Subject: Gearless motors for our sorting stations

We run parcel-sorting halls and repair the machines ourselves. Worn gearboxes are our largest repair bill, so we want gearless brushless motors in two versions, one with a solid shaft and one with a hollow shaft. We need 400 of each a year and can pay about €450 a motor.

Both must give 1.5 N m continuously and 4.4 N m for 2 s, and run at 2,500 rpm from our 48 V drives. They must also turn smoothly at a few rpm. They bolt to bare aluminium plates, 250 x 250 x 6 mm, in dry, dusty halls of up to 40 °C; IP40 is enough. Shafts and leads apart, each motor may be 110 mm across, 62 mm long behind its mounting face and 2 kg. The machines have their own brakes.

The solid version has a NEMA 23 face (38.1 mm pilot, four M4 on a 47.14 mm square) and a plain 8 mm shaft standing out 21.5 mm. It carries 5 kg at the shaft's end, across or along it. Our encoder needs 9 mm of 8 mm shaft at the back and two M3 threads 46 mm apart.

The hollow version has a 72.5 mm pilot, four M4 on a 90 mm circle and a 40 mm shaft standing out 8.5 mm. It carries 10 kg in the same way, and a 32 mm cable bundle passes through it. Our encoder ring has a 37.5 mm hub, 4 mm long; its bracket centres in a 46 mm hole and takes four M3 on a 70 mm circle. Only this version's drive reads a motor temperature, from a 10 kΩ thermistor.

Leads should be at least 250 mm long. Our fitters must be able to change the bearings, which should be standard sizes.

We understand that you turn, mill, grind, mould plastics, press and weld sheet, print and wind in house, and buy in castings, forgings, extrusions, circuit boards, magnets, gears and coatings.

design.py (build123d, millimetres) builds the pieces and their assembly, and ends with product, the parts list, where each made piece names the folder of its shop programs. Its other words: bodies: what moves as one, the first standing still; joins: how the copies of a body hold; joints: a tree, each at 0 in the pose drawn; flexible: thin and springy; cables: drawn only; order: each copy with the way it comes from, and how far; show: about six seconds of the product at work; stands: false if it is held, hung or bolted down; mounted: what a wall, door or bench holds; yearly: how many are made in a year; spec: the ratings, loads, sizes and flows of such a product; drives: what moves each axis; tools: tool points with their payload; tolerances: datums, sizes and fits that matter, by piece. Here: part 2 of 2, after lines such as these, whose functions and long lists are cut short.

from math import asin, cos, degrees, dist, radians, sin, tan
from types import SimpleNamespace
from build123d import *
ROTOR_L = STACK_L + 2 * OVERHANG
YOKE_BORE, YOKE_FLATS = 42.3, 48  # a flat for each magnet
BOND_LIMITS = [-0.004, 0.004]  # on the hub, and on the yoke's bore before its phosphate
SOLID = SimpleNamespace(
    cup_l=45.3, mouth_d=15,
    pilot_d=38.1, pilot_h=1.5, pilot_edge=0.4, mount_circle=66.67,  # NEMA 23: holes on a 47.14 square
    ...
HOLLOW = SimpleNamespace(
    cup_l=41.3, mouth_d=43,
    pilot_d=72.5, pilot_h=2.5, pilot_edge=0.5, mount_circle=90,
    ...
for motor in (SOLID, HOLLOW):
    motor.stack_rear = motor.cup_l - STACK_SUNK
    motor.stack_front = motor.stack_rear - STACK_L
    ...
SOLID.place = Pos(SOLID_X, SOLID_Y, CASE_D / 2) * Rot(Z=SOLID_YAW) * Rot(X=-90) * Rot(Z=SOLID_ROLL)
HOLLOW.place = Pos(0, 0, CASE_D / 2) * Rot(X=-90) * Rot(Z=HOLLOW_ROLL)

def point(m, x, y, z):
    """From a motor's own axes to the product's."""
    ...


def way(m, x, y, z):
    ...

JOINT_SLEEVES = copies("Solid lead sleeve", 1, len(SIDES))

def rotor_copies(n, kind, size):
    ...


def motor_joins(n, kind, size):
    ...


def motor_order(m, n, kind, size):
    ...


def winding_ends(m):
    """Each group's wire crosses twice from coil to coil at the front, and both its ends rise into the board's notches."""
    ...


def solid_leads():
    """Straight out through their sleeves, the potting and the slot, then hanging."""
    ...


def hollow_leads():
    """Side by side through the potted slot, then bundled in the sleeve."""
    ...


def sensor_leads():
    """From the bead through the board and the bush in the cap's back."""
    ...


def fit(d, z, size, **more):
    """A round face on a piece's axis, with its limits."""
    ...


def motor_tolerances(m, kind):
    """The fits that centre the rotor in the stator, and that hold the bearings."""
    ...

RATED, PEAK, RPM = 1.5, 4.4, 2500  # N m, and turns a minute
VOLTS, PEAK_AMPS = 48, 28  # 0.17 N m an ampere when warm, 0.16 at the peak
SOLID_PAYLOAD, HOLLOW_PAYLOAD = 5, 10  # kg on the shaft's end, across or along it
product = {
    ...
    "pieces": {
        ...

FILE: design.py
        "Solid lead sleeve": {"bought": "silicone rubber sleeve 2 x 0.25", "material": "silicone", "finish": "black rubber", "grams": 0.03},
        "Hollow lead sleeve": {"bought": "heat-shrink sleeve 6.4 / 3.2", "material": "polyolefin", "finish": "black rubber", "grams": 0.1, "flexible": True},
        "Hot surface sign": {"bought": "self-adhesive polyester label, hot-surface sign W017 of ISO 7010, 25 mm triangle", "material": "PET", "finish": "yellow plastic", "grams": 0.05},
    },
    "bodies": {"cases": ["Solid cup-1", "Hollow cup-1"], "solid rotor": rotor_copies(1, "Solid", "Small"), "hollow rotor": rotor_copies(2, "Hollow", "Large")},
    "joins": [
        *motor_joins(1, "Solid", "Small"), *motor_joins(2, "Hollow", "Large"),
        *[[sleeve, "Solid lead potting-1", "glue"] for sleeve in JOINT_SLEEVES],
        ["Thermistor-1", "Coil-33", "glue"], ["Thermistor-1", "Coil-34", "glue"], ["Lead bush-1", "Hollow cap-1", "snap"],
        *[["Sensor lead potting-1", piece, "glue"] for piece in ("Ring board-2", "Hollow cap-1")],
    ],
    "joints": [
        {"name": "solid shaft", "type": "hinge", "on": "cases", "moves": "solid rotor", "at": point(SOLID, 0, 0, 0), "axis": way(SOLID, 0, 0, 1)},
        {"name": "hollow shaft", "type": "hinge", "on": "cases", "moves": "hollow rotor", "at": point(HOLLOW, 0, 0, 0), "axis": way(HOLLOW, 0, 0, 1)},
    ],
    "drives": [
        {"joint": "solid shaft", "by": ["Lamination-37", "North magnet-1"], "rated": RATED, "peak": PEAK, "speed": RPM * 6, "brake": False},
        {"joint": "hollow shaft", "by": ["Lamination-110", "North magnet-11"], "rated": RATED, "peak": PEAK, "speed": RPM * 6, "brake": False},
    ],
    "tools": [
        {"on": "Solid shaft-1", "at": point(SOLID, 0, 0, -SOLID.shaft_out), "payload_kg": SOLID_PAYLOAD},
        {"on": "Hollow shaft-1", "at": point(HOLLOW, 0, 0, -HOLLOW.shaft_out), "payload_kg": HOLLOW_PAYLOAD},
    ],
    # Supply: one 48 V three-phase servo drive for each motor, outside the product; 9.3 A rated, 28 A for 2 s.
    #   The drive has the 20 A fuse and the I2t limit, which alone guards the solid motor's winding.
    #   Its stop input cuts the torque and the shaft coasts. No brake, encoder or fan is fitted.
    #   The drive runs the motor on its back EMF; to hold or index it reads the user's encoder, for which shaft and cap have seats.
    # Solid motor: phases U, V, W by the black, white and red leads (18 AWG) to pads J1 to J3 of Ring board-1.
    # Hollow motor: phases U, V, W by the yellow, black and red leads (18 AWG) to pads J1 to J3 of Ring board-2.
    # Each board feeds two opposite groups of three coils from each phase, and joins their far ends in the star point.
    # Thermistor: the thin red and black pair to the drive's temperature input (5 V through 10 kOhm, 0.5 mA).
    # Earth: the cup is earthed by its mounting screws; conductive epoxy in one of the stack's grooves joins all sheets to it
    # The leads have silicone insulation, and run on for 300 mm to bare ends
    "cables": [*solid_leads(), *hollow_leads(), *sensor_leads(), *winding_ends(SOLID), *winding_ends(HOLLOW)],
    "order": [*motor_order(SOLID, 1, "Solid", "Small"), *motor_order(HOLLOW, 2, "Hollow", "Large")],
    "show": [
        {"move": {"solid shaft": 720}, "seconds": 1.5},
        {"move": {"hollow shaft": 90}, "seconds": 0.7},
        {"move": {"hollow shaft": 180}, "seconds": 0.7},
        {"move": {"solid shaft": -360, "hollow shaft": 900}, "seconds": 3},
    ],
    "tolerances": {
        **motor_tolerances(SOLID, "Solid"), **motor_tolerances(HOLLOW, "Hollow"),
        "Rotor yoke": {"features": [fit(YOKE_BORE, ROTOR_L / 2, BOND_LIMITS)]},
    },
    "stands": False,
    "mounted": ["Solid cup-1", "Hollow cup-1"],
    "spec": {
        "grams": 3400,
        "volts": VOLTS,
        "loads": [
            {"joint": "solid shaft", "newton_metres": PEAK},
            {"joint": "hollow shaft", "newton_metres": PEAK},
            {"on": "Solid shaft-1", "newtons": 10 * SOLID_PAYLOAD, "way": [0, 0, -1], "at": point(SOLID, 0, 0, -SOLID.shaft_out)},
            {"on": "Hollow shaft-1", "newtons": 10 * HOLLOW_PAYLOAD, "way": [0, 0, -1], "at": point(HOLLOW, 0, 0, -HOLLOW.shaft_out)},
            {"on": "Solid shaft-1", "newtons": 10 * SOLID_PAYLOAD, "way": way(SOLID, 0, 0, 1), "at": point(SOLID, 0, 0, -SOLID.shaft_out)},
            {"on": "Hollow shaft-1", "newtons": 10 * HOLLOW_PAYLOAD, "way": way(HOLLOW, 0, 0, 1), "at": point(HOLLOW, 0, 0, -HOLLOW.shaft_out)},
        ],
        "mates": [["Solid cup-1", "NEMA 23"], ["Hollow cup-1", "PCD 90"]],
    },
}
